**Kick-off: torch holder for the welding cobots**

We are a start-up that hires out cobot welding cells to small metal shops. Our customers already own hand-held MIG torches and want the robot to use them. We need a holder that carries such a torch on the robot's wrist and comes off quickly. The first sets must reach users soon, and we expect to change details once they have welded with them. Plan for about 60 sets a year at a middle price.

**It must fit**
- Robot flange ISO 9409-1-50-4-M6: 63 mm across, 31.5 H7 recess 5 mm deep, four M6 threads 9.5 mm deep, 6 mm pin hole. The screws take 8 N m. The wrist is 79 mm across, and its last joint holds 28 N m.
- Air-cooled torch: soft grip 36 mm across and straight for 70 mm. From mid-grip, the tip lies 215 mm down the handle and 114 mm to the trigger side. The trigger starts 41 mm down; the cable support reaches 123 mm up.

**Targets**
- Torch tip within 15 mm of the tool axis, and at most 400 mm below the flange.
- No wider across than the wrist.
- Holder at most 0.8 kg.
- Carries 2 kg of torch and hanging cable, with 50 N of cable pull. Survives a 150 N sideways hand load on the grip and a 50 N knock on the tip.
- Torch off and on in two minutes with one hand key. The tip returns within 0.5 mm. With the wrist pointing down, nothing falls when the lock is undone.
- No metal path from torch to robot.
- Shop air up to 40 °C, with spatter and arc light.

Our workshop has mills, lathes, saws, a sheet-metal corner, welding and several kinds of printer. Suppliers nearby cast, mould, machine, print and coat, and fasteners come from stock.

## Design

Heights count down from the flange face. x runs from the tool axis towards the torch, y across.

## What the torch does to the wrist

1. **Steady load.** With the wrist pointing down, weight and cable pull can both act downward. With the handle 122 mm out and the cable 114 mm out, that is 20 N × 0.122 m + 50 N × 0.114 m = 8.1 N m on the coupling.
2. **Hand load.** 150 N × 0.122 m = 18.3 N m about the tool axis, inside the wrist's 28 N m.
3. **Knock.** 50 N sideways on the tip twists the torch in its clamp with 50 × 0.114 = 5.7 N m.

The holder has no driven axis. The robot's last joint turns it.

## Putting the tip on the tool axis

4. **Handle beside the wrist, parallel to the tool axis.** Clamping it straight under the flange leaves the tip 114 mm off the axis, and the cable runs into the robot. I put the handle 122 mm out, with the nozzle pointing back. The tip then lies 8 mm from the axis, and the end of 10 mm of free wire lies almost on it.
5. **Mid-grip 126 mm down.** The cable support reaches 123 mm up from there and ends just below the flange face. The tip lies 341 mm down.
6. **One slanted beam.** An L-shaped bracket would be about 180 mm long along its middle, and an upright flush with the clamp's face would meet the cable support. A beam at 43° to the tool axis needs 127 mm.

## A coupling without play

7. **Two plates, one stays on the robot.** Unbolting the flange for each change means four screws at 8 N m. A plain slide needs slack: 0.2 mm over a 64 mm plate moves the tip 0.2/64 × 321 = 1.0 mm, twice the target.
8. **Wedges instead.** One M6 lock screw draws two dovetailed Vs, 90° in front and 60° behind, up 45° seats until two rests meet the robot plate's web. The last turn closes a 0.2 mm gap under the robot plate's hook, so both hooks are loaded. The steady 8.1 N m, over about 40 mm between front V and rests, puts 200 N on 54 mm² of rest: 4 MPa.
9. **Lock force.** 1 N m gives 1/(0.2 × 0.006) = 830 N. Nylon creeps, so four disc springs under the head, pressed by 0.28 mm in all, keep part of the pull. A stainless plate nut, 18 × 10 mm, spreads it at about 6 MPa.
10. **Catches.** With the screw out, the tool plate sinks behind a catch at each end. It must be lifted, then slid 12 mm. An O-ring keeps the loose screw.
11. **Key room.** The cable support leaves about 54 mm in front of the lock screw. The screw comes 5.5 mm forward as it is undone, which leaves 48 mm. A long straight driver does not fit, so each set has its own low right-angle key, at most 45 mm high with its bit. It slips at 1 N m when tightening, and its 5 mm bit is bored for the pin in the lock screw's socket. The key isn't in the model yet.
12. **Flange joint.** 8 N m pulls with 6,700 N. Under a 12 mm washer that is 84 MPa, too much for nylon, so each screw bears on a steel sleeve. A turned aluminium spigot centres the plate in the recess, and a 6 mm grooved pin sets its angle.

## An arm that insulates

13. **Printed ASA.** A milled or welded aluminium arm would be much stiffer, but needs new machining after each change. ASA insulates by itself and stays stiff to about 90 °C.
14. **Box section.** The beam is 68 × 27.5 mm with 8 mm walls. A tip knock bends its root with 50 N × 0.308 m = 15.4 N m; over a section modulus of 8,100 mm³ that is 1.9 MPa. Filling it solid would add 5% stiffness and nearly 60 g.

## Holding a soft grip

15. **Saddle and three straps.** The cradle is cut to the grip's trigger side, which is squarer than a circle. Its lower end stops 6 mm short of the trigger. Saddle and straps have a half width of 17.9 mm, a little under the grip's 18.
16. **Ears that never bottom.** A 1.5 mm gap stays open under each ear, so the whole screw pull goes into the grip. At 0.2 N m two screws give 335 N per strap. Friction of 0.3 on both sides holds 3 × 2 × 335 × 0.3 × 0.018 = 10.9 N m, against 5.7.

## How each piece is made

At 60 sets a year, and with changes coming, moulds do not pay.
- **Coupling plates:** PA12, powder-printed on their sides. They are loaded every way, and this nylon is nearly as strong across its layers as along them. Spigot, pin and sleeve holes are reamed.
- **Arm:** ASA filament, printed on its side so that the beam bends along its layers. The hollow cells have gabled roofs and need no supports.
- **Cradle and straps:** ASA filament, with the grip's axis upright, so that the straps pull along the layers.
- **Spigot:** turned aluminium 6061, knurled stem.
- **Lock nut:** sawn from 304 flat bar, drilled and tapped.
- **Bought:** screws, 18 hexagonal and 2 square nuts, washers, sleeves, disc springs, O-ring, dowel pins, the grooved pin and the lock's key.

## Putting it together

1. Push the nuts into arm and cradle, the square ones flat face up. Drop the lock nut into the robot plate.
2. Press in spigot, grooved pin and sleeves. Bolt the plate to the flange with 8 N m.
3. Pin the tool plate to the arm. M5 screws take 0.4 N m; the M6 front screw takes 0.2 N m, as its nut lies under a thin roof.
4. Fit O-ring, washer, springs and sleeve.
5. Pin the cradle to the arm and screw it on with 0.7 N m.
6. Rub the seats with dry PTFE, lift the arm in, slide it home and lock it with its own key, until that slips at 1 N m.
7. Lay in the torch, cable up. Tighten the straps evenly to 0.2 N m.
8. Hang the cable from the robot's arm, so that little of its pull reaches the holder.

Check strap torque after a day and a week, and lock torque after a week, before teaching.

## Check against the brief

- **Flange and torch fit:** met. The 31.47 mm spigot enters the 31.5 mm recess by 4 of its 5 mm, and the saddle is as long as the grip's straight 70 mm. The M6 × 16 flange screws reach 7.9 mm into the 9.5 mm threads. A wider grip needs its own cradle and straps.
- **Tip position:** met, 8 mm from the axis against 15, and 341 mm down against 400.
- **Width:** met, 68 mm against 79.
- **Mass:** met by estimate. Arm 315 g, plates 60, clamp 80 and metal parts 205 make 660 g, against 800. Weigh the first set.
- **Steady load:** to be tested.
- **150 N hand load:** to be tested. I estimate that the seats hold 200 N without friction when new. After creep that falls to 130 N, and they need friction to stay shut. If they open, the lock springs give until they pull 830 × 150/200 = 620 N, less than when new, and hold the arm there. Test after creep that the seats close again. If they don't, the lock needs springs that keep more pull.
- **Tip knock:** to be tested. The tip may stay up to 0.5 mm off until the lock is slackened and tightened again.
- **Wrist torque:** met at standstill, but narrowly: hand load 18.3, cable pull 5.7, torch 2.4 and holder about 0.4 N m the same way make 26.8, against 28. What acceleration adds has to be worked out.
- **Two-minute change:** to be tested. One key and 5.5 turns free the screw.
- **Return within 0.5 mm:** to be tested; estimate 0.3 mm if the lock torque repeats within a fifth and the cable pulls as before.
- **Nothing falls:** to be tested with the wrist pointing down. The catches work by weight, so they do not hold with the wrist pointing up. There the arm could slide off onto someone, and safety in that pose is missed. The plates need a spring latch that blocks the slide in every pose until a thumb presses it. Its place beside the hooks, its spring, and its play for a tool plate that sinks 2.5 mm have to be worked out. The model that follows lacks this latch, which holds up its release.
- **No metal path:** met. Plastic separates torch and flange; with the lock screw in, its nut lies 1.5 mm from the spigot.
- **40 °C, spatter and arc light:** to be tested. At a lasting 60 to 70 °C the straps and nut roofs would creep. If they get that warm, they need a heat shield.
- **Price and delivery:** not costed or scheduled. Both need suppliers' offers.

**Weak spots**
- Stiffness is the main one. A 50 N pull along the cable moves the tip an estimated 0.8 mm through the coupling, and the beam bends on top of that. A changed pull can thus use up the 0.5 mm by itself. Before release, work out the beam's share and stiffen beam and coupling, or fix the cable so that its pull stays the same.
- Half the strap force may creep away. The sum in decision 16 then gives 5.4 N m, just under the knock, hence the retightening. As creep goes on after that, the strap screws also need springs under their heads, which have to be worked out.
- The lock springs go flat near 2 N m, which already overloads the nylon. A hand on an L-key easily passes that, and a cracked hook can drop the torch, so a pin in the lock screw's socket keeps plain keys out, and its own key slips at 1 N m when tightening. Pinned L-keys are sold too, and one of those can still crack a hook. This hazard stays open: the lock needs a stop that limits its pull whatever the key, and the model has none.

design.py (build123d, millimetres) builds the pieces and their assembly, and ends with product, the parts list, where each made piece names the folder of its shop programs. Its other words: bodies: what moves as one, the first standing still; joins: how the copies of a body hold; joints: a tree, each at 0 in the pose drawn; after: joints that move first; holds_by: the pair that keeps a setting, or hand, or load; stops: copies that meet at the end of a range; followers: pushed along until they touch; springs: their two ends; cables: drawn only; order: each copy with the way it comes from, and how far; show: about six seconds of the product at work; stands: false if it is held, hung or bolted down; mounted: what a wall, door or bench holds; comes_out: pulls right out; hosted: borne by the machine named in part_of; part_of: the larger machine; carries: the load of its use; yearly: how many are made in a year; spec: the ratings, loads, sizes and flows of such a product; drives: what moves each axis; tools: tool points with their payload. Part 1 of 2:

FILE: design.py
"""Quick-release adapter, link arm and torch clamp, on a robot's wrist and holding a MIG torch."""
import functools
import math

from build123d import *


# ---- Standard fasteners: thread -> sizes.
# The flange screws bear on steel sleeves and take the robot maker's 8 N m. The others bear on plastic, and keep it near 15 MPa:
# the lock screw takes 1 N m (one turn past snug; 830 N, held by its disc springs), the cradle screws 0.7 N m, the M5 screws 0.4 N m,
# and the strap screws, whose whole pull goes into the grip, and the front screw, whose nut lies under a thin roof, 0.2 N m.
# Arm and cradle screws take a cyanoacrylate thread lock, as anaerobic ones craze ASA.
CAP_HEAD = {3: (5.5, 3, 2.5), 6: (10, 6, 5)}  # ISO 4762: head diameter, head height, key
KEY_PIN_D = 2  # the pin in the lock screw's socket
SUNK_HEAD = {5: (11.2, 3.1, 3), 6: (13.44, 3.72, 4)}  # ISO 10642
BUTTON_HEAD = (10.5, 3.3, 4)  # ISO 7380 M6
NUT = {5: (8, 4.7), 6: (10, 5.2)}  # ISO 4032: across flats, height
SQUARE_NUT = {5: (8, 4), 6: (10, 5)}  # DIN 557, flat face up, where a slot's roof spans across the arm's layers
WASHER = (6.4, 12, 1.6)  # ISO 7089 M6: bore, outside, thickness
DISC = (6.2, 12.5, 0.7, 0.3)  # DIN 2093 A 12.5: bore, outside, thickness, free height of the cone
SLEEVE_D = 9  # steel sleeves for M6
SLEEVE_L, SLEEVE_NIP = 6.5, 0.25  # the flange sleeves; the washers squeeze the robot plate by that much before the sleeves take the load
O_RING = (5, 1.5)  # bore, cord
PIN_D, PIN_L, PIN_ROOM = 5, 10, 0.2  # ISO 2338 m6, half in each piece, in reamed H7 holes
CLEAR = {3: 3.4, 5: 5.5, 6: 6.6}  # clearance holes
SLOT_PLAY, SLOT_EXTRA, SLOT_LEAD = 0.35, 0.5, 0.3  # nut slots: across flats, in height, lead-in at the mouth
EDGE = 0.5  # broken edges of printed pieces
PLAY = 1  # between faces of the two plates that pass each other
SEAM = 1.5  # between the hooks and the walls: the lock screw's take-up, enough for faces that are each 0.2 off
SUNK, TIP_ROOM = 0.2, 1  # countersunk heads below their face; room beyond a screw's tip

# ---- Robot flange, ISO 9409-1-50-4-M6. The holder's heights count from its face.
FLANGE_Z = 342.4
FLANGE_D, FLANGE_H = 63, 7.5
FLANGE_PCD, RECESS_D, RECESS_H, DOWEL_D, DOWEL_L = 50, 31.5, 5, 6, 10
DOWEL_AT = (0, FLANGE_PCD / 2)
FLANGE_BOLTS = [(FLANGE_PCD / 2 * math.cos(math.radians(a)), FLANGE_PCD / 2 * math.sin(math.radians(a))) for a in range(45, 360, 90)]
FLANGE_GRIP, FLANGE_BORE, FLANGE_THREAD, FLANGE_SCREW_L = SLEEVE_L + SLEEVE_NIP, 12.6, 9.5, 16  # plate under the washers, counterbore, thread depth, screws
SPIGOT_D, SPIGOT_H, SPIGOT_BORE, SPIGOT_LEAD = 31.47, 4, 5, 0.6  # f7 in the recess
STEM_HOLE, STEM_L, TIGHT = 10, 3.8, 0.05  # knurled and grooved seats are that much over their reamed holes
STEM_D, DOWEL_HOLE = STEM_HOLE + TIGHT, DOWEL_D - TIGHT

# ---- Quick-release adapter: two hooked plates.
# The lock screw draws a dovetailed V at each end of the tool plate up its seat in the robot plate, until two rests on its hook bear on the web.
# These six faces, rubbed with dry PTFE, fix it without play, and take up the printer's tolerance. The last turn springs the floor up against
# the two ends of the robot plate's hook, so that both hooks bear and the arm cannot rock.
# With the screw out, the tool plate sinks behind a catch at each end, and must be lifted to slide off
ADAPTER, ADAPTER_H, BULGE, CORNER_R = 64, 20, 8, 2.5
WEB, FLOOR, TOP_GAP, HEEL_GAP = 4, 5, 0.7, 1.2  # robot plate's top, tool plate's bottom; gaps above the front wall and under the rear one
WALL_X, HOOK_W = 19, 9.8  # each plate's wall begins here, and the other's hook lies beside it
WINDOW_R, HOOK_R = (6, 4.5), 1
REST_L, HOOK_GAP = 6, 0.2  # the rests, set back behind the seam; the gap under the robot plate's hook, which the lock screw closes
NOSE_X, NOSE_Y, NOSE_LEAD = 31, 25, 3  # the robot plate's nose, in the tool plate's front wall
SLOPE = 7  # length and height of the seats' slopes
FRONT_VEE, REAR_VEE = (10.5, -3, 90), (-35, -6.5, 60)  # x of the point, z where the slope begins, angle between the flanks
NOTCH_X, NOTCH_Y, HORN_X = 19.5, 5.5, 23  # the front seat's end and its way for the lock screw; the end of the V in it
LIP_X, TONGUE_X, TONGUE_Z = -17, -26, -13  # the rear seat's mouth; the end and underside of the V in it
KEEL, KEEL_LEAD, KEEL_IN = 10.5, 5, 1.5  # half width of the keel that carries the rear V; its lead-in; depth of its stop in the hook
CATCH_T, CATCH_GAP, CATCH_PASS, CATCH_LEAD = 2.5, 2.5, 0.5, 1.2  # a tooth's thickness; the slide and drop until it catches; room over it when lifted; lead-in
LUG_Y, LUG_Z = 28.5, -8  # the front catches, on the nose's sides
SHELF_X, SHELF_Z = -26.5, -12.4  # the tool plate's shelves under the rear flange screws
LOCK_Z, LOCK_SEAT, LOCK_L = -6.5, 40.7, 30
LOCK_NUT, LOCK_NUT_X, LOCK_NUT_SINK = (10, 18, 5), 16.2, 1.6  # a plate nut: height, width, thickness; the face that it bears on; it sinks with the tool plate
COLLAR_T = 3  # the sleeve between the screw's head and the disc springs, which keeps the head clear of the wall
DISC_PRESSED, KEEPER_X, KEEPER_GROOVE = 0.14, 30.9, (8.2, 2.1)  # each disc's travel; the O-ring that keeps the loose screw, and its groove
SLIDE = 12  # from shut to the keel's stop; the plates part over its last 3

# ---- Link arm
WIDTH = 68  # of arm, cradle and straps
HEAD_X, HEAD_H, HEAD_R = (-33, 31), 13, (2.5, 4)
SLANT, BEAM_T, BEAM_X = 43, 27.5, 17.3  # from the tool axis; thickness; where its upper face leaves the head
BLEND_R, CROOK_R, BEAM_EDGE = 14, 2, 0.8
BEAM_WALL, CELLS, CELL_PITCH, CELL_RIB, CELL_START, CELL_VENT = 8, 4, 26.5, 2.5, 12.5, 2  # the beam is a ribbed box
SWELL, SWELL_H = [(15, 31), (21, 21), (30.5, 10.5), (25.5, 0)], 17  # (x, y) of the wavy blend under the head's front, and how far down it runs
STEP_Z, STEP_DEEP = -42, 0.4  # fine line across the beam's sides
PAD_X, PAD_T, PAD_H, PAD_R, PAD_EDGE = 100, 15, 68, 3, 1.5
HEAD_NUT_X, HEAD_NUT_PITCH, HEAD_NUT_Z = -3, 16.3, -24.2
HEAD_NUT_Y, FRONT_NUT_X, ARM_SCREW_L, HEAD_HOLE = 18.5, 22, 16, 12  # the last is the depth of the side screws' holes
KEEL_NUT_X, KEEL_NUT_Z, KEEL_SEAT, KEEL_SCREW_L = -11, -31.2, -7, 30  # a slot under the back of the head, for the screw through the keel
KEEL_MOUTH_X, KEEL_WAY = -16.5, (10, 8)  # that slot's mouth; width and depth of the groove that leads to it
PAD_NUT_X, PAD_NUT_PITCH = 93.4, 17.5
PAD_NUT_Y = 15
HEAD_PIN_Y, PAD_PIN_Y, PAD_PIN_Z = 27, 17, 27.5

# ---- Torch clamp. Its origin, and the torch's, is the middle of the grip.
GRIP_X, GRIP_Z, GRIP_R = 122, -126, 17.9
BELLY, ROUND = 0.7, 0.5523  # fullness of the grip's two sides
CRADLE_T, CRADLE_H = 20, 70
CRADLE_FLOOR, CRADLE_BORE, CRADLE_SCREW_L = 3.5, 11.2, 16
STRAP_W, STRAP_PITCH, STRAP_T, STRAP_BLEND = 18, 25.5, 5, 15
EAR_T, SPOT_D, SPOT_DEPTH, SPOT_MOUTH = 4.8, 13, 0.8, 7.5
SPOT_R = 1.2  # at the foot of each spot face's wall, behind the screw's head
EAR_LAND = 1.5  # under each ear, from the ring to the screw
RIDGE_Y, EAR_GAP = 31, 1.5  # the cradle's face is sunk between its ridges, so that the gap under the ears stays open
STRAP_SCREW_Y, STRAP_SCREW_L = 27.5, 20
CRADLE_NUT_X, SLOT_TILT = -10.6, 22  # the slots run downhill, so that the nuts stay in

HOOK_X, HEEL_X, FLOOR_Z, HOOK_TOP = WALL_X - SEAM, WALL_X - SEAM - HOOK_W, FLOOR - ADAPTER_H, -WEB - PLAY
LUG_X, SILL_X = WALL_X + CATCH_T + CATCH_GAP, LIP_X - CATCH_T  # the faces that catch
PAIR_H = 2 * DISC[2] + DISC[3] - DISC_PRESSED  # two discs nested; two such pairs stand rim to rim
STACK_X = LOCK_SEAT - COLLAR_T - 2 * PAIR_H - WASHER[2]  # the face that the head's washer bears on
CRADLE_BACK = PAD_X - GRIP_X
EAR_X = CRADLE_BACK + CRADLE_T + EAR_LAND
THREE, SIDES = (1, 0, -1), (-1, 1)
FROM_LEFT, FROM_RIGHT = (Align.MIN, Align.CENTER), (Align.MAX, Align.CENTER)
STANDING, HANGING = (Align.CENTER, Align.CENTER, Align.MIN), (Align.CENTER, Align.CENTER, Align.MAX)
HEAD_MOUTHS = [(HEAD_NUT_X + k * HEAD_NUT_PITCH, side * WIDTH / 2) for side in SIDES for k in THREE]
# The foremost slot of each side runs forward, so that three screws in a row hold the tool plate's front wall down
HEAD_SCREWS = [(x, side * HEAD_NUT_Y) for side in SIDES for x in (FRONT_NUT_X, HEAD_NUT_X, HEAD_NUT_X - HEAD_NUT_PITCH)]
PAD_SCREWS = [(side * PAD_NUT_Y, k * PAD_NUT_PITCH) for side in SIDES for k in THREE]
STRAP_SCREWS = [(side * STRAP_SCREW_Y, k * STRAP_PITCH) for k in THREE for side in SIDES]
HEAD_PINS = [(HEAD_NUT_X - HEAD_NUT_PITCH / 2, side * HEAD_PIN_Y) for side in SIDES]
PAD_PINS = [(side * PAD_PIN_Y, side * PAD_PIN_Z) for side in SIDES]
PIN_DEEP = PIN_L / 2 + PIN_ROOM

# Each nut's seat: z runs from its bearing face through the nut, x out along its slot.
FRONT_NUT = Plane((FRONT_NUT_X, 0, HEAD_NUT_Z), (1, 0, 0), (0, 0, -1))
KEEL_NUT = Plane((KEEL_NUT_X, 0, KEEL_NUT_Z), (-1, 0, 0), (0, 0, -1))
HEAD_NUTS = [Plane((*seat, HEAD_NUT_Z), Vector(mouth) - Vector(seat), (0, 0, -1)) for seat, mouth in zip(HEAD_SCREWS, HEAD_MOUTHS)]
PAD_NUTS = [Plane((PAD_NUT_X, y, GRIP_Z + z), (0, y, 0), (-1, 0, 0)) for y, z in PAD_SCREWS]
CRADLE_NUTS = [Plane((CRADLE_NUT_X, y, z), (0, y, abs(y) * math.tan(math.radians(SLOT_TILT))), (-1, 0, 0)) for y, z in STRAP_SCREWS]

# ---- The host's wrist, from the flange face up to the output bearing of its last axis. Motor, gear, brake and encoders lie above, and are left off
WRIST_R, WRIST_ROOM = 39.5, 30
LIGHT_Z, LIGHT_H, ROLL_SEAM_Z, WRIST_GAP = 31.3, 5.2, 49.4, 0.5
CONTROL_Z, BUTTON_ANGLE, SOCKET_ANGLE = 22, -96, -6
BUTTON_RECESS, BUTTON_SEAT, SOCKET_RECESS, SOCKET_SEAT, PANEL_HOLE = 17.6, 36, 16, 34.5, 12
TIE_R, TIE_ANGLE, TIE_COUNT, TIE_SEAT, TIE_L = 35.3, 16.5, 8, 11, 35  # M3 screws through the tool end
FLANGE_BOSS, FLANGE_TOP, WRIST_FLOOR = 29, 11.5, 13.5
BEARING_D, BEARING_OD, BEARING_B, BEARING_PITCH, ROLLER, BEARING_Z = 40, 65, 10, 52, 2.7, 54  # crossed rollers
HUB_BORE, RETAINER_T, SEAL_R, SEAL_LIP = 11, 3, (27, 31), 0.5
CLAMP_LAP, SHORT_L = 4, 8  # the clamp rings' lap on the bearing; M3 screws inside the wrist
FLANGE_TIE_R, RETAINER_TIE_R, CLAMP_TIE_R = 25.5, 36, 15.5
BOARD_R, BOARD_Z, BOARD_T, BOARD_POST_R, LEDS, LED_ANGLE = 29, 32, 1.6, 22, 8, -18
BOARD_PARTS = {  # x, y and z from and to
    "harness plug": (-6, 6, -4, 4, BOARD_T, 6), "controller": (-17, -7, -16, -6, BOARD_T, 3), "line driver": (10, 15, -6, 1, BOARD_T, 3.2),
    "regulator": (-4, 3, 10, 17, BOARD_T, 5.5), "button plug": (-4, 2, -7, -3, -5, 0), "socket plug": (-5, 0, -2, 8, -5, 0)}
BUTTON_TAIL, SOCKET_TAIL = 15, 13
ROLL = 175  # degrees each way

# ---- The torch. Rows along the handle: z, belly x, back x, half width. Outlines are seen from the side: x, z, corner radius.
GRIP_ROWS = [(-60, -17.6, 17.6, 17.6), (-35, -17.6, 17.6, 17.6), (35, -17.6, 17.6, 17.6), (45, -23, 17.4, 18), (55, -26.5, 16.4, 18.4), (66, -28.5, 14.5, 18.4), (75, -28, 12, 18)]
HEAD_ROWS = [(-93, -9, 19, 14), (-90.5, -17.5, 21, 16.5), (-85, -26.5, 21, 17.5), (-77, -31.5, 20, 18), (-72, -27.5, 19, 18.2), (-64, -25, 18.5, 18.4),
             (-54, -24, 17, 18.4), (-42, -25, 16, 18.4), (-38.5, -24.5, 15, 18), (-36, -20, 12, 15)]
HEAD_FULL, REACH = (0.65, 0.6), 25  # fullness of belly and back; past the handle's side
HUMP, HUMP_W, HUMP_R = [(6, -30), (19, -30), (21.2, -62, 80), (25.3, -89, 5), (6, -92)], 11.5, 3
HUMP_TOP, HUMP_ARCH = -39, (9, 15)  # its top is an arch seen from behind: width and height of the curve
CHEEK, CHEEK_WAY = [(-9.5, -30), (-11.5, -68, 8), (-24, -79), (-80, -79), (-80, -30)], (-1.15, 1, 0)  # the crease of the flat cheek beside the trigger, and its slope
REAR_CUT = [(-32, 65), (-22, 66), (-2, 68.5), (2, 71), (20, 73), (20, 80), (-32, 80)]
SOFT_PROUD, RIB_PROUD, BADGE_RIM, RIB_SEAM = 0.4, 0.6, 0.6, 0.3
SHELL_T, SOFT_DEEP = 2.5, 0.8
BACK_GRIP = ((24, 47.5), (11.5, 45.5, 7), (10.5, 34), (7, 10), (-3, -15, 15), (-1, -33), (9, -44, 2), (24, -35))
BELLY_GRIP = ((-10.5, 59, 0.8), (-7.5, 35), (-7.5, -33), (-30, -33), (-30, 33), (-14.5, 33), (-19.5, 52, 2))
SIDE_GRIP = ((-1, -39.5), (12, -54, 4), (7, -89.5), (4.2, -89.5), (9.3, -55.5, 3), (-1.5, -44))
BADGE = ((-1.2, -50), (6.2, -57.4), (1, -89), (-9, -86))
RIB_Z, RIB_PITCH, RIB_W, RIB_X, RIB_DROP, RIB_STAGGER = -68.5, 9.3, 4.4, (15.5, 28.5), 1, 1
SHELL_SCREWS, SCREW_WELL = [(-13.5, -74), (15, -83), (11, 49.5)], 6.4
SHELL_SCREW_L, SHELL_SEATS, BOSS_R, WELL_R = 14, (8.5, 5, 5), 3.3, 4.5
SADDLE_X, SADDLE_Z, INNER_RIB = 1.5, (-52, -38), 2  # ribs under the brass body
CABLE_X, BALL_Z, BALL_R, CABLE_D = -8, 62, 16, 16.6
SOCKET_H, BALL_FOOT, BALL_STEM = 7, 9, 18
BOOT = [(13.7, 71), (13.7, 75), (17.7, 75, 1.4), (17.7, 78, 1.4), (16.2, 78), (16.2, 80.5), (14.8, 87), (13.8, 96), (13, 108), (12.8, 119), (13.8, 120.2, 0.7), (13.3, 122.3, 0.7), (11, 123.3)]
BOOT_CUT_Z, BOOT_CUT_PITCH, BOOT_CUT_W, BOOT_CUT_DEEP, BOOT_CUT_X, BOOT_CUTS, BOOT_TURN = 86.5, 5.3, 3.4, 1.2, (-6, 18), 7, 16
JACKET_END = 44
CABLE_PATH = [(CABLE_X, JACKET_END), (CABLE_X, 126), (-12, 182)]  # the cable runs on for metres to the welder
CORE_D, GAS_D, LINER_D, LINER_BORE, WIRE_D, CORE_BEND, CORE_TURN_Z = 11, 6, 4, 1.4, 0.8, 35, 20
NECK_D, NECK_LEAN, NECK_BEND_AT, NECK_R, NOZZLE_ANGLE, NECK_LEAD = 14.5, 6, (-2.7, -100.3), 72, 52, 8
NECK_CORE, NECK_ROOT, NECK_THREAD, NECK_NUT, BODY_L, CRIMP_L = 10, 36, 15, (13, 5), 38, 14
NECK_BORE, NECK_COLLAR = 12.5, 3  # the insulating tube in the neck: its outside, and its collar against the nut
NOZZLE_R, COLLAR_L, RING_L, FACET_AT, NOSE_L, CAP_L, TIP_L = 10.5, 8.5, 13.5, 60, 80.5, 91.5, 98.5  # from the collar's back
NOSE_R, CAP_R, TIP_R, VENTS, VENT_D, VENT_AT, VENT_ANGLE = 8.3, 4.2, 3, 5, 3.8, 76, 165
NOZZLE_T, HOLDER_AT, NECK_END, GAS_AT, TIP_AT = 2, 32, 40, 54, 73.5
TRIGGER, TRIGGER_W = [(-36.5, -41), (-31.8, -49), (-28.8, -57), (-27.5, -68)], 12
TRIGGER_SWING, TRIGGER_BACK, TRIGGER_HUB, TRIGGER_STOP, STOP_D, TRIGGER_PLAY = 5, -17.5, 5, (-21, -45.5), 3, 0.3
SPRING_D, SPRING_WIRE, SPRING_Z, SPRING_X = 4.4, 0.5, -47, -7.5
SWITCH, SWITCH_AT, PLUNGER_Z, PLUNGER_D, SWITCH_TAB = (6.5, 5.8, 12.8), (-11, -59.5), -62, 2, 1.6
LEAD_D = 3.4
SENSE_LEAD = [(-11.6, 0, -100), (-17, 0, -118), (-27.7, 0, -133), (-44.5, 0, -145), (-60, 0, -156), (-68.5, 0, -166.5)]
SENSE_LEAD_INSIDE = [(CABLE_X, 7.4, JACKET_END), (-7, 9.3, 15), (-3, 10.5, -25), (-2, 10.8, -50), (-3, 10, -70), (-7.8, 6.2, -81), (-10.7, 0.8, -90)]
TRIGGER_LEAD = [(-11, 2, -51.5), (-11, 3.6, -47), (-11, 4.9, -38), (-11.3, 5, 0), (-12.2, 5.2, 25), (-12.8, 5, JACKET_END)]

PIVOT = SHELL_SCREWS[0]
NECK_UP = Vector(math.sin(math.radians(NECK_LEAN)), 0, math.cos(math.radians(NECK_LEAN)))
NOZZLE_WAY = Vector(-math.sin(math.radians(NOZZLE_ANGLE)), 0, -math.cos(math.radians(NOZZLE_ANGLE)))
BEND_START = Vector(NECK_BEND_AT[0], 0, NECK_BEND_AT[1])
BEND_END = BEND_START - Vector(NECK_UP.Z + NOZZLE_WAY.Z, 0, -NOZZLE_WAY.X - NECK_UP.X) * NECK_R
BODY_AT = Plane(BEND_START + NECK_UP * NECK_ROOT, (0, 1, 0), NECK_UP)
NOZZLE_AT = Plane(BEND_END + NOZZLE_WAY * NECK_LEAD, (0, 1, 0), NOZZLE_WAY)
TIP = NOZZLE_AT.origin + NOZZLE_WAY * TIP_L


# ---- Shapes that several pieces use
def outline(points, plane=Plane.XZ):
    """A face through the corners; a third number rounds that corner."""
    with BuildSketch(plane) as sketch:
        with BuildLine():
            Polyline(*[p[:2] for p in points], close=True)
        make_face()
        for x, y, radius in (p for p in points if len(p) == 3):
            fillet(sketch.vertices().sort_by_distance((x, y, 0))[0], radius)
    return sketch.sketch


def slab(points, y0, y1):
    """A side outline (x, z), from y0 to y1."""
    with BuildPart() as part:
        extrude(outline(points, Plane.XZ.offset(-y0)), amount=y1 - y0, dir=(0, 1, 0))
    return part.part


def block(x0, x1, y0, y1, z0, z1):
    return Solid.make_box(x1 - x0, y1 - y0, z1 - z0, Plane((x0, y0, z0)))


def turned(points):
    """A half section (radius, z), turned about z."""
    with BuildPart() as part:
        revolve(outline(points), Axis.Z)
    return part.part


def ring(inner, outer, z0, z1):
    return turned([(inner, z0), (outer, z0), (outer, z1), (inner, z1)])


def rod(d, start, way, length):
    return Solid.make_cylinder(d / 2, length, Plane(start, z_dir=way))


def nut_slot(seat, thread, mouth, square=False):
    """A hexagonal or square seat, open along x to a face that far away."""
    nut = (SQUARE_NUT if square else NUT)[thread]
    flats, height = nut[0] + SLOT_PLAY, nut[1] + SLOT_EXTRA
    with BuildPart() as slot:
        with BuildSketch():
            if square:
                Rectangle(flats, flats)
            else:
                RegularPolygon(flats / 2, 6, major_radius=False)
            Rectangle(mouth + 4, flats, align=(Align.MIN, Align.CENTER))
        extrude(amount=height)
        with BuildSketch(Plane.YZ.offset(mouth - SLOT_LEAD)):
            with Locations((0, height / 2)):
                Rectangle(flats, height)
        extrude(amount=2 * SLOT_LEAD, taper=-45)
    return slot.part.moved(seat.location)


def upright_slot(d, x0, x1, z0, z1):
    """A slot across x in the middle plane, between two rounds at z0 and z1."""
    with BuildPart() as slot:
        with BuildSketch(Plane.YZ.offset(x0)):
            with Locations((0, (z0 + z1) / 2)):
                SlotCenterToCenter(z1 - z0, d, rotation=90)
        extrude(amount=x1 - x0)
    return slot.part


def vee(point_x, top_z, angle, seam=0):
    """A V that points to -x, with undercut flanks: a seat, or with the seam what bears in it."""
    x, z, spread = point_x + seam, top_z - seam, math.tan(math.radians(angle / 2))
    flank = [(x, 0), (x, z), (x + SLOPE, z - SLOPE), (x + SLOPE, -ADAPTER_H), (x + ADAPTER, -ADAPTER_H), (x + ADAPTER, 0)]
    with BuildPart() as wedge:
        extrude(outline(flank), amount=ADAPTER, dir=(1, spread, 0))
        mirror(about=Plane.XZ)
    return wedge.part


def nose(x, y, z):
    """The robot plate's nose, or the room for it."""
    with BuildPart() as part:
        with BuildSketch() as plan:
            with Locations((x, 0)):
                Rectangle(x - HOOK_X + HOOK_W / 2, 2 * y, align=FROM_RIGHT)
            chamfer(plan.vertices().group_by(Axis.X)[-1], NOSE_LEAD)
        extrude(amount=z)
    return part.part


def pin_holes(face, spots):
    """Reamed holes for the dowel pins, each with its lead-in."""
    hole = turned([(0, 0), (PIN_D / 2 + SLOT_LEAD, 0), (PIN_D / 2, -SLOT_LEAD), (PIN_D / 2, -PIN_DEEP), (0, -PIN_DEEP)])
    return [hole.moved(face.location * Pos(spot)) for spot in spots]


def both_sides(x0, x1, y0, y1):
    """Two rectangles, from x0 to x1 and from y0 to y1 each side of the middle."""
    with BuildSketch() as pair:
        with Locations(*[((x0 + x1) / 2, side * (y0 + y1) / 2) for side in SIDES]):
            Rectangle(x1 - x0, y1 - y0)
    return pair.sketch


def quarter(x, half, full):
    """One quarter of the grip's section, from (x, 0) to (0, -half)."""
    return [(x, 0), (x, -half * full), (x * full, -half), (0, -half)]


# ---- The holder
def make_robot_plate():
    """Stays on the robot. Its top face mates with ISO 9409-1-50-4-M6."""
    half, under, foot, heel = ADAPTER / 2, FLOOR_Z + PLAY, FLOOR_Z + HOOK_GAP, HEEL_GAP - ADAPTER_H
    sill, pit, flare = TONGUE_Z - CATCH_PASS, TONGUE_Z - CATCH_GAP - PLAY, WINDOW_R[0] + KEEL_IN
    with BuildPart() as plate:
        extrude(outline([(-half, 0), (HOOK_X, 0), (HOOK_X, foot, HOOK_R), (HEEL_X, foot, HOOK_R), (HEEL_X, -WEB, WINDOW_R[0]),
                         (-WALL_X, -WEB), (-WALL_X, heel), (-half, heel)]), amount=half, both=True)
        chamfer(plate.faces().filter_by(Plane.XZ).edges() + plate.edges().filter_by(Axis.Y).group_by(Axis.X)[0], EDGE)
        add(block(0, NOSE_X, -NOSE_Y, NOSE_Y, FLOOR_Z, under), mode=Mode.SUBTRACT)  # only the hook's ends bear
        add(nose(NOSE_X, NOSE_Y, under))
        with BuildSketch(Plane.XY.offset(-WEB)):  # the keel's stop: its flared sides centre the plates for the slide
            with Locations((HEEL_X + KEEL_IN, 0)):
                Trapezoid(2 * (KEEL + PLAY / 2 + flare), flare, 45, rotation=-90, align=(Align.CENTER, Align.MAX))
        extrude(amount=FLOOR_Z, mode=Mode.SUBTRACT)
        tooth = [(LUG_X, under), (LUG_X + CATCH_T, under), (LUG_X + CATCH_T, LUG_Z - CATCH_LEAD), (LUG_X + CATCH_T - CATCH_LEAD, LUG_Z), (LUG_X, LUG_Z)]
        add([slab(tooth, NOSE_Y, LUG_Y), slab(tooth, -LUG_Y, -NOSE_Y)])  # front catches
        add(vee(*FRONT_VEE) & block(NOTCH_X, half, -half, half, -ADAPTER_H, 0), mode=Mode.SUBTRACT)  # front seat
        add(block(NOTCH_X, half, -NOTCH_Y, NOTCH_Y, FLOOR_Z, 0), mode=Mode.SUBTRACT)
        add(block(-WALL_X, LIP_X, FLANGE_BOLTS[2][1], FLANGE_BOLTS[1][1], heel, -WEB))  # lips of the rear seat
        over_sill = [(TONGUE_X - SEAM, -WEB), (0, -WEB), (0, sill - CATCH_LEAD), (LIP_X, sill - CATCH_LEAD), (LIP_X - CATCH_LEAD, sill),
                     (SILL_X, sill), (SILL_X, pit), (TONGUE_X - SEAM, pit)]
        add(vee(*REAR_VEE) & slab(over_sill, -KEEL - PLAY / 2, KEEL + PLAY / 2), mode=Mode.SUBTRACT)  # rear seat, and the pit behind its sill
        with BuildSketch(Plane.XY.offset(SHELF_Z + PLAY)):  # room for the tool plate's shelves
            add(both_sides(SHELF_X - SEAM, 0, KEEL, NOSE_Y + SEAM))
        extrude(amount=SHELF_Z, mode=Mode.SUBTRACT)
        with Locations(*FLANGE_BOLTS):
            Cylinder(FLANGE_BORE / 2, ADAPTER_H, align=HANGING, mode=Mode.SUBTRACT)
            Cylinder(FLANGE_BORE / 2, FLANGE_GRIP, align=HANGING)
            CounterSinkHole(SLEEVE_D / 2, SLEEVE_D / 2 + SLOT_LEAD, FLANGE_GRIP, 90)
        CounterSinkHole(STEM_HOLE / 2, STEM_HOLE / 2 + EDGE, WEB + PLAY, 90)
        with Locations(DOWEL_AT):
            CounterSinkHole(DOWEL_HOLE / 2, DOWEL_HOLE / 2 + EDGE, WEB + PLAY, 90)
        add(upright_slot(CLEAR[6], LOCK_SEAT - LOCK_L - SEAM, NOTCH_X, LOCK_Z - LOCK_NUT_SINK, LOCK_Z), mode=Mode.SUBTRACT)
        with BuildSketch():  # the lock nut's pocket
            with Locations((LOCK_NUT_X, 0)):
                Rectangle(LOCK_NUT[2] + SLOT_EXTRA, LOCK_NUT[1] + SLOT_EXTRA, align=FROM_RIGHT)
        extrude(amount=LOCK_Z - LOCK_NUT_SINK - LOCK_NUT[0] / 2, mode=Mode.SUBTRACT)
    return plate.part


def make_tool_plate():
    """Stays on the arm. It is lifted against the robot plate and slid home; the lock screw draws both Vs up their seats until rests and floor bear."""
    half, keel_back, keel_x, side_y = ADAPTER / 2, LIP_X + SEAM, HEEL_X + KEEL_IN - SLIDE, NOSE_Y + SEAM
    tooth_x, lug_x, lug_z = SILL_X - CATCH_GAP, LUG_X - CATCH_GAP, LUG_Z + CATCH_PASS
    with BuildPart() as plate:
        extrude(outline([(-HOOK_X, -ADAPTER_H), (ADAPTER, -ADAPTER_H), (ADAPTER, -TOP_GAP), (WALL_X, -TOP_GAP), (WALL_X, FLOOR_Z), (-HEEL_X, FLOOR_Z, WINDOW_R[1]),
                         (-HEEL_X, HOOK_TOP, HOOK_R), (-HOOK_X, HOOK_TOP, HOOK_R)]), amount=half, both=True)
        with BuildSketch() as plan:
            with BuildLine():
                Polyline((half, half), (-half, half), (-half, -half), (half, -half))
                ThreePointArc((half, -half), (half + BULGE, 0), (half, half))
            make_face()
            fillet(plan.vertices().group_by(Axis.X)[-1], CORNER_R)
        extrude(amount=-ADAPTER_H, mode=Mode.INTERSECT)
        rims = [face.outer_wire().edges() for face in (plate.faces().sort_by(Axis.Z)[0], plate.faces().sort_by(Axis.Z)[-1])]
        flanks = [e for e in plate.faces().filter_by(Plane.XZ).edges() if e.center().X < half - CORNER_R]
        chamfer(flanks + [e for rim in rims for e in rim if e.center().X > half - CORNER_R], EDGE)
        front_vee = vee(*FRONT_VEE, SEAM) & block(HORN_X, ADAPTER, -half, half, -ADAPTER_H, 0)
        add(nose(NOSE_X + SEAM, NOSE_Y + PLAY, FLOOR_Z) - front_vee, mode=Mode.SUBTRACT)
        way = [(WALL_X, FLOOR_Z), (WALL_X, lug_z + CATCH_LEAD), (WALL_X + CATCH_LEAD, lug_z), (lug_x, lug_z), (lug_x, lug_z + CATCH_GAP + PLAY),
               (LUG_X + CATCH_T + SEAM, lug_z + CATCH_GAP + PLAY), (LUG_X + CATCH_T + SEAM, FLOOR_Z)]
        add([slab(way, NOSE_Y, LUG_Y + PLAY), slab(way, -LUG_Y - PLAY, -NOSE_Y)], mode=Mode.SUBTRACT)  # ways for the front catches, each under a tooth
        with BuildSketch(Plane.XY.offset(SHELF_Z)):  # the hook is hollowed for the rear flange screws
            add(both_sides(-WALL_X, FLANGE_BOLTS[1][0] + FLANGE_BORE / 2 + SEAM, KEEL, side_y))
        extrude(amount=-SHELF_Z, mode=Mode.SUBTRACT)
        with BuildSketch(Plane.XY.offset(HOOK_TOP)):  # rests on the hook's two ends
            add(both_sides(HOOK_R - HOOK_X, HOOK_R - HOOK_X + REST_L, side_y, half - PLAY))
        extrude(amount=PLAY)
        add(block(-WALL_X, keel_back, -KEEL - PLAY, KEEL + PLAY, -ADAPTER_H, 0), mode=Mode.SUBTRACT)  # room for the rear seat
        with BuildSketch(Plane.XY.offset(-ADAPTER_H)):  # shelves for the rear arm screws
            add(both_sides(SHELF_X, -HOOK_X, KEEL + PLAY, side_y - PLAY))
        extrude(amount=ADAPTER_H + SHELF_Z)
        add(slab([(keel_back, FLOOR_Z), (keel_x, FLOOR_Z), (keel_x, HOOK_TOP - KEEL_LEAD), (keel_x - KEEL_LEAD, HOOK_TOP), (keel_back, HOOK_TOP)], -KEEL, KEEL))  # keel
        notch = [(tooth_x, TONGUE_Z), (tooth_x, TONGUE_Z + CATCH_GAP), (tooth_x + CATCH_T, TONGUE_Z + CATCH_GAP, HOOK_R), (tooth_x + CATCH_T + CATCH_GAP, TONGUE_Z)]
        tongue = [(keel_back, HOOK_TOP), (TONGUE_X + CATCH_LEAD, HOOK_TOP), (TONGUE_X, HOOK_TOP - CATCH_LEAD), (TONGUE_X, TONGUE_Z), *notch, (keel_back, TONGUE_Z)]
        add(vee(*REAR_VEE, SEAM) & slab(tongue, -KEEL, KEEL))  # rear V, notched for the sill
        with Locations(Plane.YZ.offset(half + BULGE)), Locations((0, LOCK_Z)):
            CounterBoreHole(CLEAR[6] / 2, (SLEEVE_D + SLOT_PLAY) / 2, half + BULGE - STACK_X, half + BULGE - WALL_X)
        free_stack = WASHER[2] + 2 * (PAIR_H + DISC_PRESSED)  # washer and disc springs drop in from above
        add(upright_slot(DISC[1] + SLOT_PLAY, STACK_X, STACK_X + free_stack + SLOT_LEAD, LOCK_Z, 0), mode=Mode.SUBTRACT)
        add(rod(KEEPER_GROOVE[0], (KEEPER_X - KEEPER_GROOVE[1] / 2, 0, LOCK_Z), (1, 0, 0), KEEPER_GROOVE[1]), mode=Mode.SUBTRACT)
        for thread, z, spots in ((5, FLOOR_Z, HEAD_SCREWS), (6, FLOOR_Z, [(FRONT_NUT_X, 0)]), (5, KEEL_SEAT, [(KEEL_NUT_X, 0)])):
            with Locations(Plane.XY.offset(z)), Locations(*spots):
                CounterSinkHole(CLEAR[thread] / 2, SUNK_HEAD[thread][0] / 2 + SUNK, ADAPTER_H, 90)
                Cylinder(SUNK_HEAD[thread][0] / 2 + SUNK, -FLOOR_Z, align=STANDING, mode=Mode.SUBTRACT)
        add(pin_holes(Plane((0, 0, -ADAPTER_H), (1, 0, 0), (0, 0, -1)), HEAD_PINS), mode=Mode.SUBTRACT)
    return plate.part


def make_link_arm():
    """Head, slanted beam and upright pad in one piece."""
    top, under, back, half = -ADAPTER_H, -ADAPTER_H - HEAD_H, PAD_X - PAD_T, WIDTH / 2
    run = math.tan(math.radians(SLANT))
    lower_x = BEAM_X - BEAM_T / math.cos(math.radians(SLANT))
    pad_top, pad_foot = GRIP_Z + CRADLE_H / 2, GRIP_Z + CRADLE_H / 2 - PAD_H
    head_face, pad_face = Plane.XY.offset(top), Plane.YZ.offset(PAD_X).shift_origin((PAD_X, 0, GRIP_Z))
    beam, room = Plane(((BEAM_X + lower_x) / 2, 0, under), (-1, 0, -run), (run, 0, -1)), BEAM_T / 2 - BEAM_WALL
    with BuildPart() as arm:
        extrude(outline([(HEAD_X[0], top), (HEAD_X[1], top), (HEAD_X[1], under), (BEAM_X, under, CROOK_R), (back, under - (back - BEAM_X) / run, CROOK_R),
                         (back, pad_top), (PAD_X, pad_top), (PAD_X, pad_foot), (back, pad_foot), (back, under - (back - lower_x) / run, 2 * BLEND_R),
                         (lower_x, under, BLEND_R), (HEAD_X[0], under)]), amount=half, both=True)
        for x, radius in zip(HEAD_X, HEAD_R):
            fillet(arm.edges().filter_by(Axis.Z).filter_by_position(Axis.X, x - EDGE, x + EDGE), radius)
        fillet([e for e in arm.faces().filter_by(Plane.XZ).edges().filter_by(Axis.X) if e.center().X > back], PAD_R)
        chamfer(arm.faces().sort_by(Axis.X)[-1].edges(), PAD_EDGE)
        chamfer(arm.faces().sort_by(Axis.Z)[-1].edges(), EDGE)
        chamfer(arm.faces().filter_by(Plane.XZ).edges().filter_by(GeomType.LINE).sort_by(SortBy.LENGTH)[-4:], BEAM_EDGE)
        wave = [*SWELL, *[(x, -y) for x, y in SWELL[-2::-1]]]
        run_out = [(BEAM_X + SWELL_H * run - 3 + (x - SWELL[0][0]) / 6, y) for x, y in wave]
        for z, points in ((under + 1, wave), (under - SWELL_H, run_out)):  # the wavy blend
            with BuildSketch(Plane.XY.offset(z)):
                with BuildLine():
                    Spline(*points)
                    Polyline(points[-1], (0, points[-1][1]), (0, points[0][1]), points[0])
                make_face()
        loft()
        for k in range(CELLS):  # cells, gabled so that they print without supports
            with BuildSketch(beam.offset(CELL_START + k * CELL_PITCH)):
                Polygon((-room, BEAM_WALL - half), (room, BEAM_WALL - half), (room, half - BEAM_WALL - room), (0, half - BEAM_WALL), (-room, half - BEAM_WALL - room), align=None)
            extrude(amount=CELL_PITCH - CELL_RIB, dir=beam.z_dir, mode=Mode.SUBTRACT)
        first = beam.offset(CELL_START + CELL_RIB).origin  # a vent runs through the ribs and up to the head's face
        add([rod(CELL_VENT, first, beam.z_dir, (CELLS - 1) * CELL_PITCH), rod(CELL_VENT, first, (0, 0, 1), -first.Z)], mode=Mode.SUBTRACT)
        with BuildSketch(Plane.YZ):  # the fine line across each side
            with Locations(*[(side * half, STEP_Z) for side in SIDES]):
                RegularPolygon(STEP_DEEP, 4)
        extrude(amount=WIDTH, both=True, mode=Mode.SUBTRACT)
        with Locations(head_face):
            with Locations(*HEAD_SCREWS):
                Hole(CLEAR[5] / 2, HEAD_HOLE)
            with Locations((FRONT_NUT_X, 0)):
                Hole(CLEAR[6] / 2, ARM_SCREW_L + SUNK - FLOOR + TIP_ROOM)
            with Locations((KEEL_NUT_X, 0)):
                Hole(CLEAR[5] / 2, KEEL_SCREW_L + SUNK - ADAPTER_H - KEEL_SEAT + TIP_ROOM)
        with Locations(pad_face):
            with Locations(*PAD_SCREWS):
                Hole(CLEAR[6] / 2, CRADLE_SCREW_L - CRADLE_FLOOR + TIP_ROOM)
        add(pin_holes(head_face, HEAD_PINS) + pin_holes(pad_face, PAD_PINS), mode=Mode.SUBTRACT)
        add([nut_slot(seat, 5, WIDTH / 3 if seat.x_dir.X else half - HEAD_NUT_Y) for seat in HEAD_NUTS], mode=Mode.SUBTRACT)
        add([nut_slot(seat, 6, half - PAD_NUT_Y) for seat in PAD_NUTS], mode=Mode.SUBTRACT)
        add(nut_slot(FRONT_NUT, 6, HEAD_X[1] - FRONT_NUT_X, square=True), mode=Mode.SUBTRACT)
        with BuildSketch(Plane.YZ.offset(KEEL_MOUTH_X)):  # the keel nut's way in, flared so that it prints without supports
            with Locations((0, KEEL_NUT_Z + PLAY)):
                Trapezoid(KEEL_WAY[0] + 2 * KEEL_WAY[1], KEEL_WAY[1], 45, align=(Align.CENTER, Align.MAX))
        extrude(amount=HEAD_X[0] - KEEL_MOUTH_X, mode=Mode.SUBTRACT)
        add(nut_slot(KEEL_NUT, 5, KEEL_NUT_X - KEEL_MOUTH_X, square=True), mode=Mode.SUBTRACT)
    return arm.part


def make_cradle():
    """A saddle cut to the belly of the torch's grip. Between the ridges along its edges, its face is sunk to clear the straps' lands."""
    face = Plane.YZ.offset(CRADLE_BACK + CRADLE_T)
    with BuildPart() as cradle:
        with BuildSketch() as section:
            with Locations((CRADLE_BACK, 0)):
                Rectangle(CRADLE_T, WIDTH, align=FROM_LEFT)
            chamfer(section.vertices().group_by(Axis.X)[-1], PAD_EDGE)
            with Locations((CRADLE_BACK + CRADLE_T, 0)):
                Rectangle(EAR_GAP, 2 * RIDGE_Y, align=FROM_RIGHT, mode=Mode.SUBTRACT)
            with BuildLine():
                Bezier(*quarter(-GRIP_R, GRIP_R, BELLY))
                Bezier(*quarter(-GRIP_R, -GRIP_R, BELLY))
                Line((0, -GRIP_R), (0, GRIP_R))
            make_face(mode=Mode.SUBTRACT)
        extrude(amount=CRADLE_H / 2, both=True)
        chamfer(cradle.faces().filter_by(Plane.XY).edges(), EDGE)
        with Locations(face):
            with Locations(*PAD_SCREWS):
                CounterBoreHole(CLEAR[6] / 2, CRADLE_BORE / 2, CRADLE_T - CRADLE_FLOOR, CRADLE_T)
            with Locations(*STRAP_SCREWS):
                Hole(CLEAR[6] / 2, STRAP_SCREW_L - EAR_T + SPOT_DEPTH + TIP_ROOM)
        add([nut_slot(seat, 6, WIDTH / 4) for seat in CRADLE_NUTS], mode=Mode.SUBTRACT)
        add(pin_holes(Plane((CRADLE_BACK, 0, 0), (0, 1, 0), (-1, 0, 0)), [(y, -z) for y, z in PAD_PINS]), mode=Mode.SUBTRACT)
    return cradle.part


def make_strap():
    """A half ring with two ears. The ears stand clear of the cradle, so that the screws draw the ring onto the grip."""
    seat, ears = Plane.YZ.offset(EAR_X + EAR_T - SPOT_DEPTH), [(side * STRAP_SCREW_Y, 0) for side in SIDES]
    spot_face = turned([(0, 0), (SPOT_D / 2, 0, SPOT_R), (SPOT_D / 2, GRIP_R), (0, GRIP_R)])
    with BuildPart() as strap:
        with BuildSketch() as section:
            Circle(GRIP_R + STRAP_T)
            with Locations((EAR_X, 0)):
                Rectangle(EAR_T, WIDTH, align=FROM_LEFT)
                Rectangle(WIDTH, WIDTH, align=FROM_RIGHT, mode=Mode.SUBTRACT)
            fillet([v for v in section.vertices().group_by(Axis.X)[1] if abs(v.Y) < STRAP_SCREW_Y], STRAP_BLEND)
            with Locations((EAR_X, 0)):
                Rectangle(EAR_LAND, 2 * STRAP_SCREW_Y, align=FROM_RIGHT)
            Circle(GRIP_R, mode=Mode.SUBTRACT)
            Rectangle(GRIP_R, 2 * GRIP_R, align=FROM_RIGHT, mode=Mode.SUBTRACT)
        extrude(amount=STRAP_W / 2, both=True)
        chamfer(strap.faces().filter_by(Plane.XY).edges(), EDGE)
        with BuildSketch(seat):  # the spot faces are open to the ears' ends
            with Locations(*[(side * WIDTH / 2, 0) for side in SIDES]):
                Rectangle(SPOT_D, SPOT_MOUTH)
        extrude(amount=GRIP_R, mode=Mode.SUBTRACT)
        with Locations(seat), Locations(*ears):
            add(spot_face, mode=Mode.SUBTRACT)
            Hole(CLEAR[6] / 2, EAR_T + EAR_LAND)
    return strap.part


def make_spigot():
    """Centres the robot plate in the flange's 31.5 H7 recess."""
    with BuildPart() as spigot:
        Cylinder(SPIGOT_D / 2, SPIGOT_H, align=STANDING)
        Cylinder(STEM_D / 2, STEM_L, align=HANGING)  # knurled, drawn plain
        ends = spigot.edges().filter_by(GeomType.CIRCLE).group_by(Axis.Z)
        chamfer(ends[0] + ends[-1], SPIGOT_LEAD)
        Hole(SPIGOT_BORE / 2)
    return spigot.part


def make_lock_nut():
    """A length of bright flat bar, tapped M6; it spreads the lock screw's pull over the robot plate's nose."""
    with BuildPart() as nut:
        Box(*LOCK_NUT, align=HANGING)
        CounterSinkHole(6 / 2, 6 / 2 + EDGE, LOCK_NUT[2], 90)
    return nut.part


# ---- Standard parts
def screw(thread, length, head, key, key_top, key_depth):
    with BuildPart() as part:
        add(turned([(0, -length), (0.4 * thread, -length), (thread / 2, 0.1 * thread - length), *head, (0, key_top)]))
        with BuildSketch(Plane.XY.offset(key_top)):
            RegularPolygon(key / 2, 6, major_radius=False)
        extrude(amount=-key_depth, mode=Mode.SUBTRACT)
    return part.part


def make_cap_screw(thread, length):
    d, h, key = CAP_HEAD[thread]
    return screw(thread, length, [(thread / 2, 0), (d / 2, 0), (d / 2, h, thread / 10)], key, h, 0.55 * h)


def make_lock_screw():
    """A cap screw with a pin in its socket, which keeps plain keys out."""
    h = CAP_HEAD[6][1]
    with BuildPart() as part:
        add(make_cap_screw(6, LOCK_L))
        add(rod(KEY_PIN_D, (0, 0, h / 3), (0, 0, 1), h / 2))
    return part.part


def make_sunk_screw(thread, length):
    d, h, key = SUNK_HEAD[thread]
    return screw(thread, length, [(thread / 2, -h), (d / 2, 0)], key, 0, 0.6 * h)


def make_button_screw(length):
    d, h, key = BUTTON_HEAD
    return screw(6, length, [(3, 0), (d / 2, 0), (d / 2, 0.5), (d / 2 - 1, 2.2, 4), (2.4, h)], key, h, 2.1)


def make_nut(thread):
    flats, h = NUT[thread]
    with BuildPart() as nut:
        with BuildSketch():
            RegularPolygon(flats / 2, 6, major_radius=False)
        extrude(amount=h)
        add(turned([(thread / 2, 0), (flats / 2, 0), (0.6 * flats, 0.08 * flats), (0.6 * flats, h - 0.08 * flats), (flats / 2, h), (thread / 2, h)]), mode=Mode.INTERSECT)
    return nut.part


def make_square_nut(thread):
    """Its flat face lies on z = 0."""
    flats, h = SQUARE_NUT[thread]
    with BuildPart() as nut:
        Box(flats, flats, h, align=STANDING)
        add(turned([(thread / 2, 0), (flats, 0), (flats, h - 0.3 * flats), (flats / 2, h), (thread / 2, h)]), mode=Mode.INTERSECT)
    return nut.part


def make_washer():
    return ring(WASHER[0] / 2, WASHER[1] / 2, 0, WASHER[2])


def make_sleeve(length, tight=0):
    return ring(CLEAR[6] / 2, (SLEEVE_D + tight) / 2, 0, length)


def make_disc_spring():
    """As fitted; its rim stands on z = 0."""
    bore, rim, t, cone = DISC[0] / 2, DISC[1] / 2, DISC[2], DISC[3] - DISC_PRESSED
    return turned([(rim, 0), (rim, t), (bore, t + cone), (bore, cone)])


def make_o_ring():
    with BuildPart() as o_ring:
        Torus(sum(O_RING) / 2, O_RING[1] / 2)
    return o_ring.part


def make_pin():
    r = PIN_D / 2
    return turned([(0, 0), (r - EDGE, 0), (r, EDGE), (r, PIN_L - EDGE), (r - EDGE, PIN_L), (0, PIN_L)])


def make_dowel():
    r = DOWEL_D / 2  # the three grooves that bite into the robot plate are left off
    return turned([(0, 0), (r - 0.6, 0), (r, 0.6), (r, DOWEL_L - 0.6), (r - 0.6, DOWEL_L), (0, DOWEL_L)])


# ---- The host's wrist: one bought unit
def polar(radius, angle, z):
    return Vector(radius * math.cos(math.radians(angle)), radius * math.sin(math.radians(angle)), z)


def in_wall(radius, angle):
    return Plane(polar(radius, angle, CONTROL_Z), (0, 0, 1), polar(1, angle, 0))


BUTTON_AT, SOCKET_AT = in_wall(BUTTON_SEAT, BUTTON_ANGLE), in_wall(SOCKET_SEAT, SOCKET_ANGLE)
TIE_ANGLES = [TIE_ANGLE + k * 360 / TIE_COUNT for k in range(TIE_COUNT)]
BOARD_POSTS = [polar(BOARD_POST_R, a, BOARD_Z) for a in (40, 160, 310)]
LIGHT_TOP, BEARING_TOP = LIGHT_Z + LIGHT_H, BEARING_Z + BEARING_B
FLANGE_TIES = [polar(FLANGE_TIE_R, a + side * 18, WRIST_FLOOR) for a in range(0, 360, 90) for side in SIDES]
RETAINER_TIES, CLAMP_TIES = ([polar(r, a, BEARING_TOP + RETAINER_T) for a in TIE_ANGLES] for r in (RETAINER_TIE_R, CLAMP_TIE_R))


def tie_holes(d, z, length):
    return [rod(d, polar(TIE_R, a, z), (0, 0, 1), length) for a in TIE_ANGLES]


def short_holes(d, seats, way=-1):
    return [rod(d, seat, (0, 0, way), SHORT_L + 1) for seat in seats]


def make_tool_flange():
    """ISO 9409-1-50-4-M6."""
    with BuildPart() as flange:
        add(turned([(0, RECESS_H), (RECESS_D / 2, RECESS_H), (RECESS_D / 2, EDGE), (RECESS_D / 2 + EDGE, 0), (FLANGE_D / 2 - EDGE, 0), (FLANGE_D / 2, EDGE),
                    (FLANGE_D / 2, FLANGE_H), (FLANGE_BOSS, FLANGE_H), (FLANGE_BOSS, FLANGE_TOP), (0, FLANGE_TOP)]))
        with Locations(*FLANGE_BOLTS):
            Hole(6 / 2, FLANGE_THREAD + 1)
        with Locations(DOWEL_AT):
            Hole(DOWEL_D / 2 + 0.01, DOWEL_L - WEB + TIP_ROOM)
        add(short_holes(3, FLANGE_TIES), mode=Mode.SUBTRACT)
    return flange.part

def make_end_housing():
    with BuildPart() as housing:
        add(turned([(FLANGE_BOSS, FLANGE_H), (WRIST_R, FLANGE_H, 0.5), (WRIST_R, LIGHT_Z), (WRIST_ROOM, LIGHT_Z), (WRIST_ROOM, WRIST_FLOOR),
                    (FLANGE_BOSS - 8, WRIST_FLOOR), (FLANGE_BOSS - 8, FLANGE_TOP), (FLANGE_BOSS, FLANGE_TOP)]))
        for seat, recess in ((BUTTON_AT, BUTTON_RECESS), (SOCKET_AT, SOCKET_RECESS)):
            add([rod(recess, seat.origin, seat.z_dir, 8), rod(PANEL_HOLE, seat.origin, -seat.z_dir, 10)], mode=Mode.SUBTRACT)
        add(tie_holes(CLEAR[3], FLANGE_H, LIGHT_Z) + tie_holes(6, FLANGE_H, TIE_SEAT - FLANGE_H) + short_holes(CLEAR[3], FLANGE_TIES), mode=Mode.SUBTRACT)
    return housing.part


def make_light_ring():
    with BuildPart() as light:
        add(ring(WRIST_ROOM, WRIST_R, LIGHT_Z, LIGHT_TOP))
        add(tie_holes(CLEAR[3], LIGHT_Z, LIGHT_H), mode=Mode.SUBTRACT)
    return light.part


def make_output_hub():
    """Turns in the wrist's bearing; the harness passes through its bore, and the board hangs on its posts."""
    seat, shoulder, roof = BEARING_D / 2, BEARING_D / 2 + CLAMP_LAP, ROLL_SEAM_Z - 5
    with BuildPart() as hub:
        revolve(outline([(WRIST_ROOM, LIGHT_TOP), (WRIST_R, LIGHT_TOP), (WRIST_R, ROLL_SEAM_Z, 0.4), (SEAL_R[0], ROLL_SEAM_Z), (SEAL_R[0], BEARING_Z - WRIST_GAP),
                         (shoulder, BEARING_Z - WRIST_GAP), (shoulder, BEARING_Z), (seat, BEARING_Z), (seat, BEARING_TOP), (HUB_BORE, BEARING_TOP),
                         (HUB_BORE, roof, 2), (WRIST_ROOM, roof, 2)]), Axis.Z)
        with Locations(*[post + (0, 0, BOARD_T) for post in BOARD_POSTS]):
            Cylinder(3, roof - BOARD_Z, align=STANDING)
        add(tie_holes(3, LIGHT_TOP, TIE_SEAT + TIE_L + 1 - LIGHT_TOP) + short_holes(3, CLAMP_TIES) + short_holes(3, BOARD_POSTS, 1), mode=Mode.SUBTRACT)
    return hub.part


def make_wrist_housing():
    foot = ROLL_SEAM_Z + WRIST_GAP
    with BuildPart() as housing:
        revolve(outline([(SEAL_R[1], foot), (WRIST_R, foot, 0.4), (WRIST_R, BEARING_TOP), (BEARING_OD / 2, BEARING_TOP), (BEARING_OD / 2, BEARING_Z), (SEAL_R[1], BEARING_Z)]), Axis.Z)
        add(short_holes(3, RETAINER_TIES), mode=Mode.SUBTRACT)
    return housing.part


def make_clamp_ring(inner, outer, screws):
    """Holds one ring of the bearing against its shoulder."""
    with BuildPart() as clamp:
        with BuildSketch(Plane.XY.offset(BEARING_TOP)):
            Circle(outer)
            Circle(inner, mode=Mode.SUBTRACT)
        extrude(amount=RETAINER_T)
        add(short_holes(CLEAR[3], screws), mode=Mode.SUBTRACT)
    return clamp.part


def make_wrist_seal():
    foot = ROLL_SEAM_Z + WRIST_GAP
    return turned([(SEAL_R[0] - SEAL_LIP, foot + 1), (SEAL_R[0] + 1, foot), (SEAL_R[1], foot), (SEAL_R[1], foot + 3.4), (SEAL_R[1] - 1, foot + 3.4), (SEAL_R[1] - 1, foot + 1), (SEAL_R[0] + 1.5, foot + 1), (SEAL_R[0] - SEAL_LIP, foot + 2.5)])


def make_bearing_outer_ring():
    r, mid = BEARING_PITCH / 2 + 0.25, BEARING_B / 2
    return turned([(r, 0), (BEARING_OD / 2, 0), (BEARING_OD / 2, BEARING_B), (r, BEARING_B), (r, mid + ROLLER), (r + ROLLER, mid), (r, mid - ROLLER)])


def make_bearing_inner_ring():
    r, mid = BEARING_PITCH / 2, BEARING_B / 2
    return turned([(BEARING_D / 2, 0), (r - 0.25, 0), (r - 0.25, mid - ROLLER), (r, mid - ROLLER), (r + ROLLER, mid), (r, mid + ROLLER), (r - 0.25, mid + ROLLER), (r - 0.25, BEARING_B), (BEARING_D / 2, BEARING_B)])


def make_wrist_board():
    """Tool input and output board, with a plug for the harness on top and one each for button and socket below."""
    with BuildPart() as board:
        Cylinder(BOARD_R, BOARD_T, align=(Align.CENTER, Align.CENTER, Align.MIN))
        add([block(*sizes) for sizes in BOARD_PARTS.values()])
        with Locations(*[(post.X, post.Y) for post in BOARD_POSTS]):
            Hole(CLEAR[3] / 2)
    return board.part


def make_wrist_led():
    with BuildPart() as led:
        Box(1.6, 4, 1.6, align=(Align.CENTER, Align.CENTER, Align.MIN))
    return led.part


def make_button_body():
    r = PANEL_HOLE / 2
    return turned([(0, -BUTTON_TAIL), (r - 1, -BUTTON_TAIL), (r - 1, -11), (r, -11), (r, 0), (r + 1.6, 0), (r + 1.6, 1), (r - 0.4, 2), (r - 1.4, 2), (r - 1.4, -1), (0, -1)])


def make_button_cap():
    return turned([(0, -1), (PANEL_HOLE / 2 - 1.7, -1), (PANEL_HOLE / 2 - 1.7, 2.3, 0.6), (0, 2.3)])


def make_socket_shell():
    """M12 x 1, eight pins, IEC 61076-2-101."""
    r = PANEL_HOLE / 2
    return turned([(r - 1.8, -11), (r, -11), (r, 0), (r + 1.2, 0), (r + 1.2, 3.6, 0.3), (r, 3.6), (r, 0.8), (r - 1.8, 0.8)])


def make_socket_insert():
    with BuildPart() as insert:
        add([rod(PANEL_HOLE - 3.6, (0, 0, -SOCKET_TAIL), (0, 0, 1), SOCKET_TAIL + 3), ring(PANEL_HOLE / 2 - 1.8, PANEL_HOLE / 2, 0.8, 1.8)])
        with BuildSketch(Plane.XY.offset(3)):
            with PolarLocations(2.75, 7):
                Circle(0.5)
            Circle(0.5)
        extrude(amount=-6, mode=Mode.SUBTRACT)
    return insert.part


# ---- The torch: one bought unit
def even(rows, count):
    """Rows at even steps, on curves that pass through the given ones and never overshoot them."""
    steps = [math.hypot(b[0] - a[0], max(abs(v - u) for u, v in zip(a[1:], b[1:]))) for a, b in zip(rows, rows[1:])]
    rates = [[(v - u) / h for u, v in zip(a, b)] for a, b, h in zip(rows, rows[1:], steps)]
    slopes = [rates[0], *([2 * p * q / (p + q) if p * q > 0 else 0 for p, q in zip(a, b)] for a, b in zip(rates, rates[1:])), rates[-1]]
    out = []
    for i in range(count):
        s, k = i * sum(steps) / (count - 1), 0
        while k < len(steps) - 1 and s > steps[k]:
            s, k = s - steps[k], k + 1
        t, h = s / steps[k], steps[k]
        out.append([(1 + 2 * t) * (1 - t) ** 2 * a + t * (1 - t) ** 2 * h * p + t * t * (3 - 2 * t) * b + t * t * (t - 1) * h * q for a, b, p, q in zip(rows[k], rows[k + 1], slopes[k], slopes[k + 1])])
    return out


def half_body(rows, fullness, grow):
    """The near half of a smooth body through the rows, larger all round by grow."""
    middle, half_length = (rows[0][0] + rows[-1][0]) / 2, (rows[-1][0] - rows[0][0]) / 2
    stretch = 1 + grow / half_length if rows is HEAD_ROWS else 1  # the head is closed at both ends
    wires = []
    for z, belly, back, half in even(rows, 26):
        centre, z = (belly + back) / 2, middle + (z - middle) * stretch
        reach = back - centre + grow
        arcs = [Edge.make_bezier(*[(centre + x, y, z) for x, y in quarter(way * reach, half + grow, full)]) for way, full in zip(SIDES, fullness)]
        wires.append(Wire([*arcs, Edge.make_line((centre + reach, 0, z), (centre - reach, 0, z))]))
    return Solid.make_loft(wires)


@functools.cache
def skin(grow):
    way = Vector(CHEEK_WAY)
    with BuildPart() as cheek:
        crease = Plane.XZ.offset(max(row[3] for row in HEAD_ROWS) + grow * way.length / abs(way.X))
        extrude(outline(CHEEK, crease), amount=2 * REACH, dir=way, both=True)
    return half_body(GRIP_ROWS, (BELLY, ROUND), grow) + (half_body(HEAD_ROWS, HEAD_FULL, grow) - cheek.part)


@functools.cache
def hump(grow):
    """The raised back of the head."""
    half, top, (across_y, across_z) = HUMP_W + grow, HUMP_TOP + grow, HUMP_ARCH
    with BuildPart() as part:
        extrude(outline([(x + grow, *rest) for x, *rest in HUMP]), amount=REACH, dir=(0, -1, 0))
        with BuildSketch(Plane.YZ):
            with BuildLine():
                Bezier((across_y - half, top), (-half, top), (-half, top - across_z))
                Polyline((-half, top - across_z), (-half, HEAD_ROWS[0][0]), (0, HEAD_ROWS[0][0]), (0, top), (across_y - half, top))
            make_face()
        extrude(amount=2 * REACH, mode=Mode.INTERSECT)
        fillet(part.faces().sort_by(Axis.Y)[0].edges().filter_by(GeomType.CIRCLE), HUMP_R + grow)
    return part.part


@functools.cache
def recess(corners):
    """The bed in the near shell for a soft grip or the badge."""
    return slab(corners, -REACH, 1) - skin(-SOFT_DEEP) - hump(0)


def make_inlay(corners, side):
    """A soft grip or badge, moulded into its shell and a little proud of it; side -1 is the near one."""
    with BuildPart() as inlay:
        add(skin(SOFT_PROUD))
        add(recess(corners), mode=Mode.INTERSECT)
        if corners is BADGE:  # only its rim stands proud
            field = offset(outline(corners), -BADGE_RIM, mode=Mode.PRIVATE)
            add(extrude(field, amount=REACH, dir=(0, -1, 0), mode=Mode.PRIVATE) - skin(0), mode=Mode.SUBTRACT)
        if side > 0:
            mirror(about=Plane.XZ, mode=Mode.REPLACE)
    return inlay.part
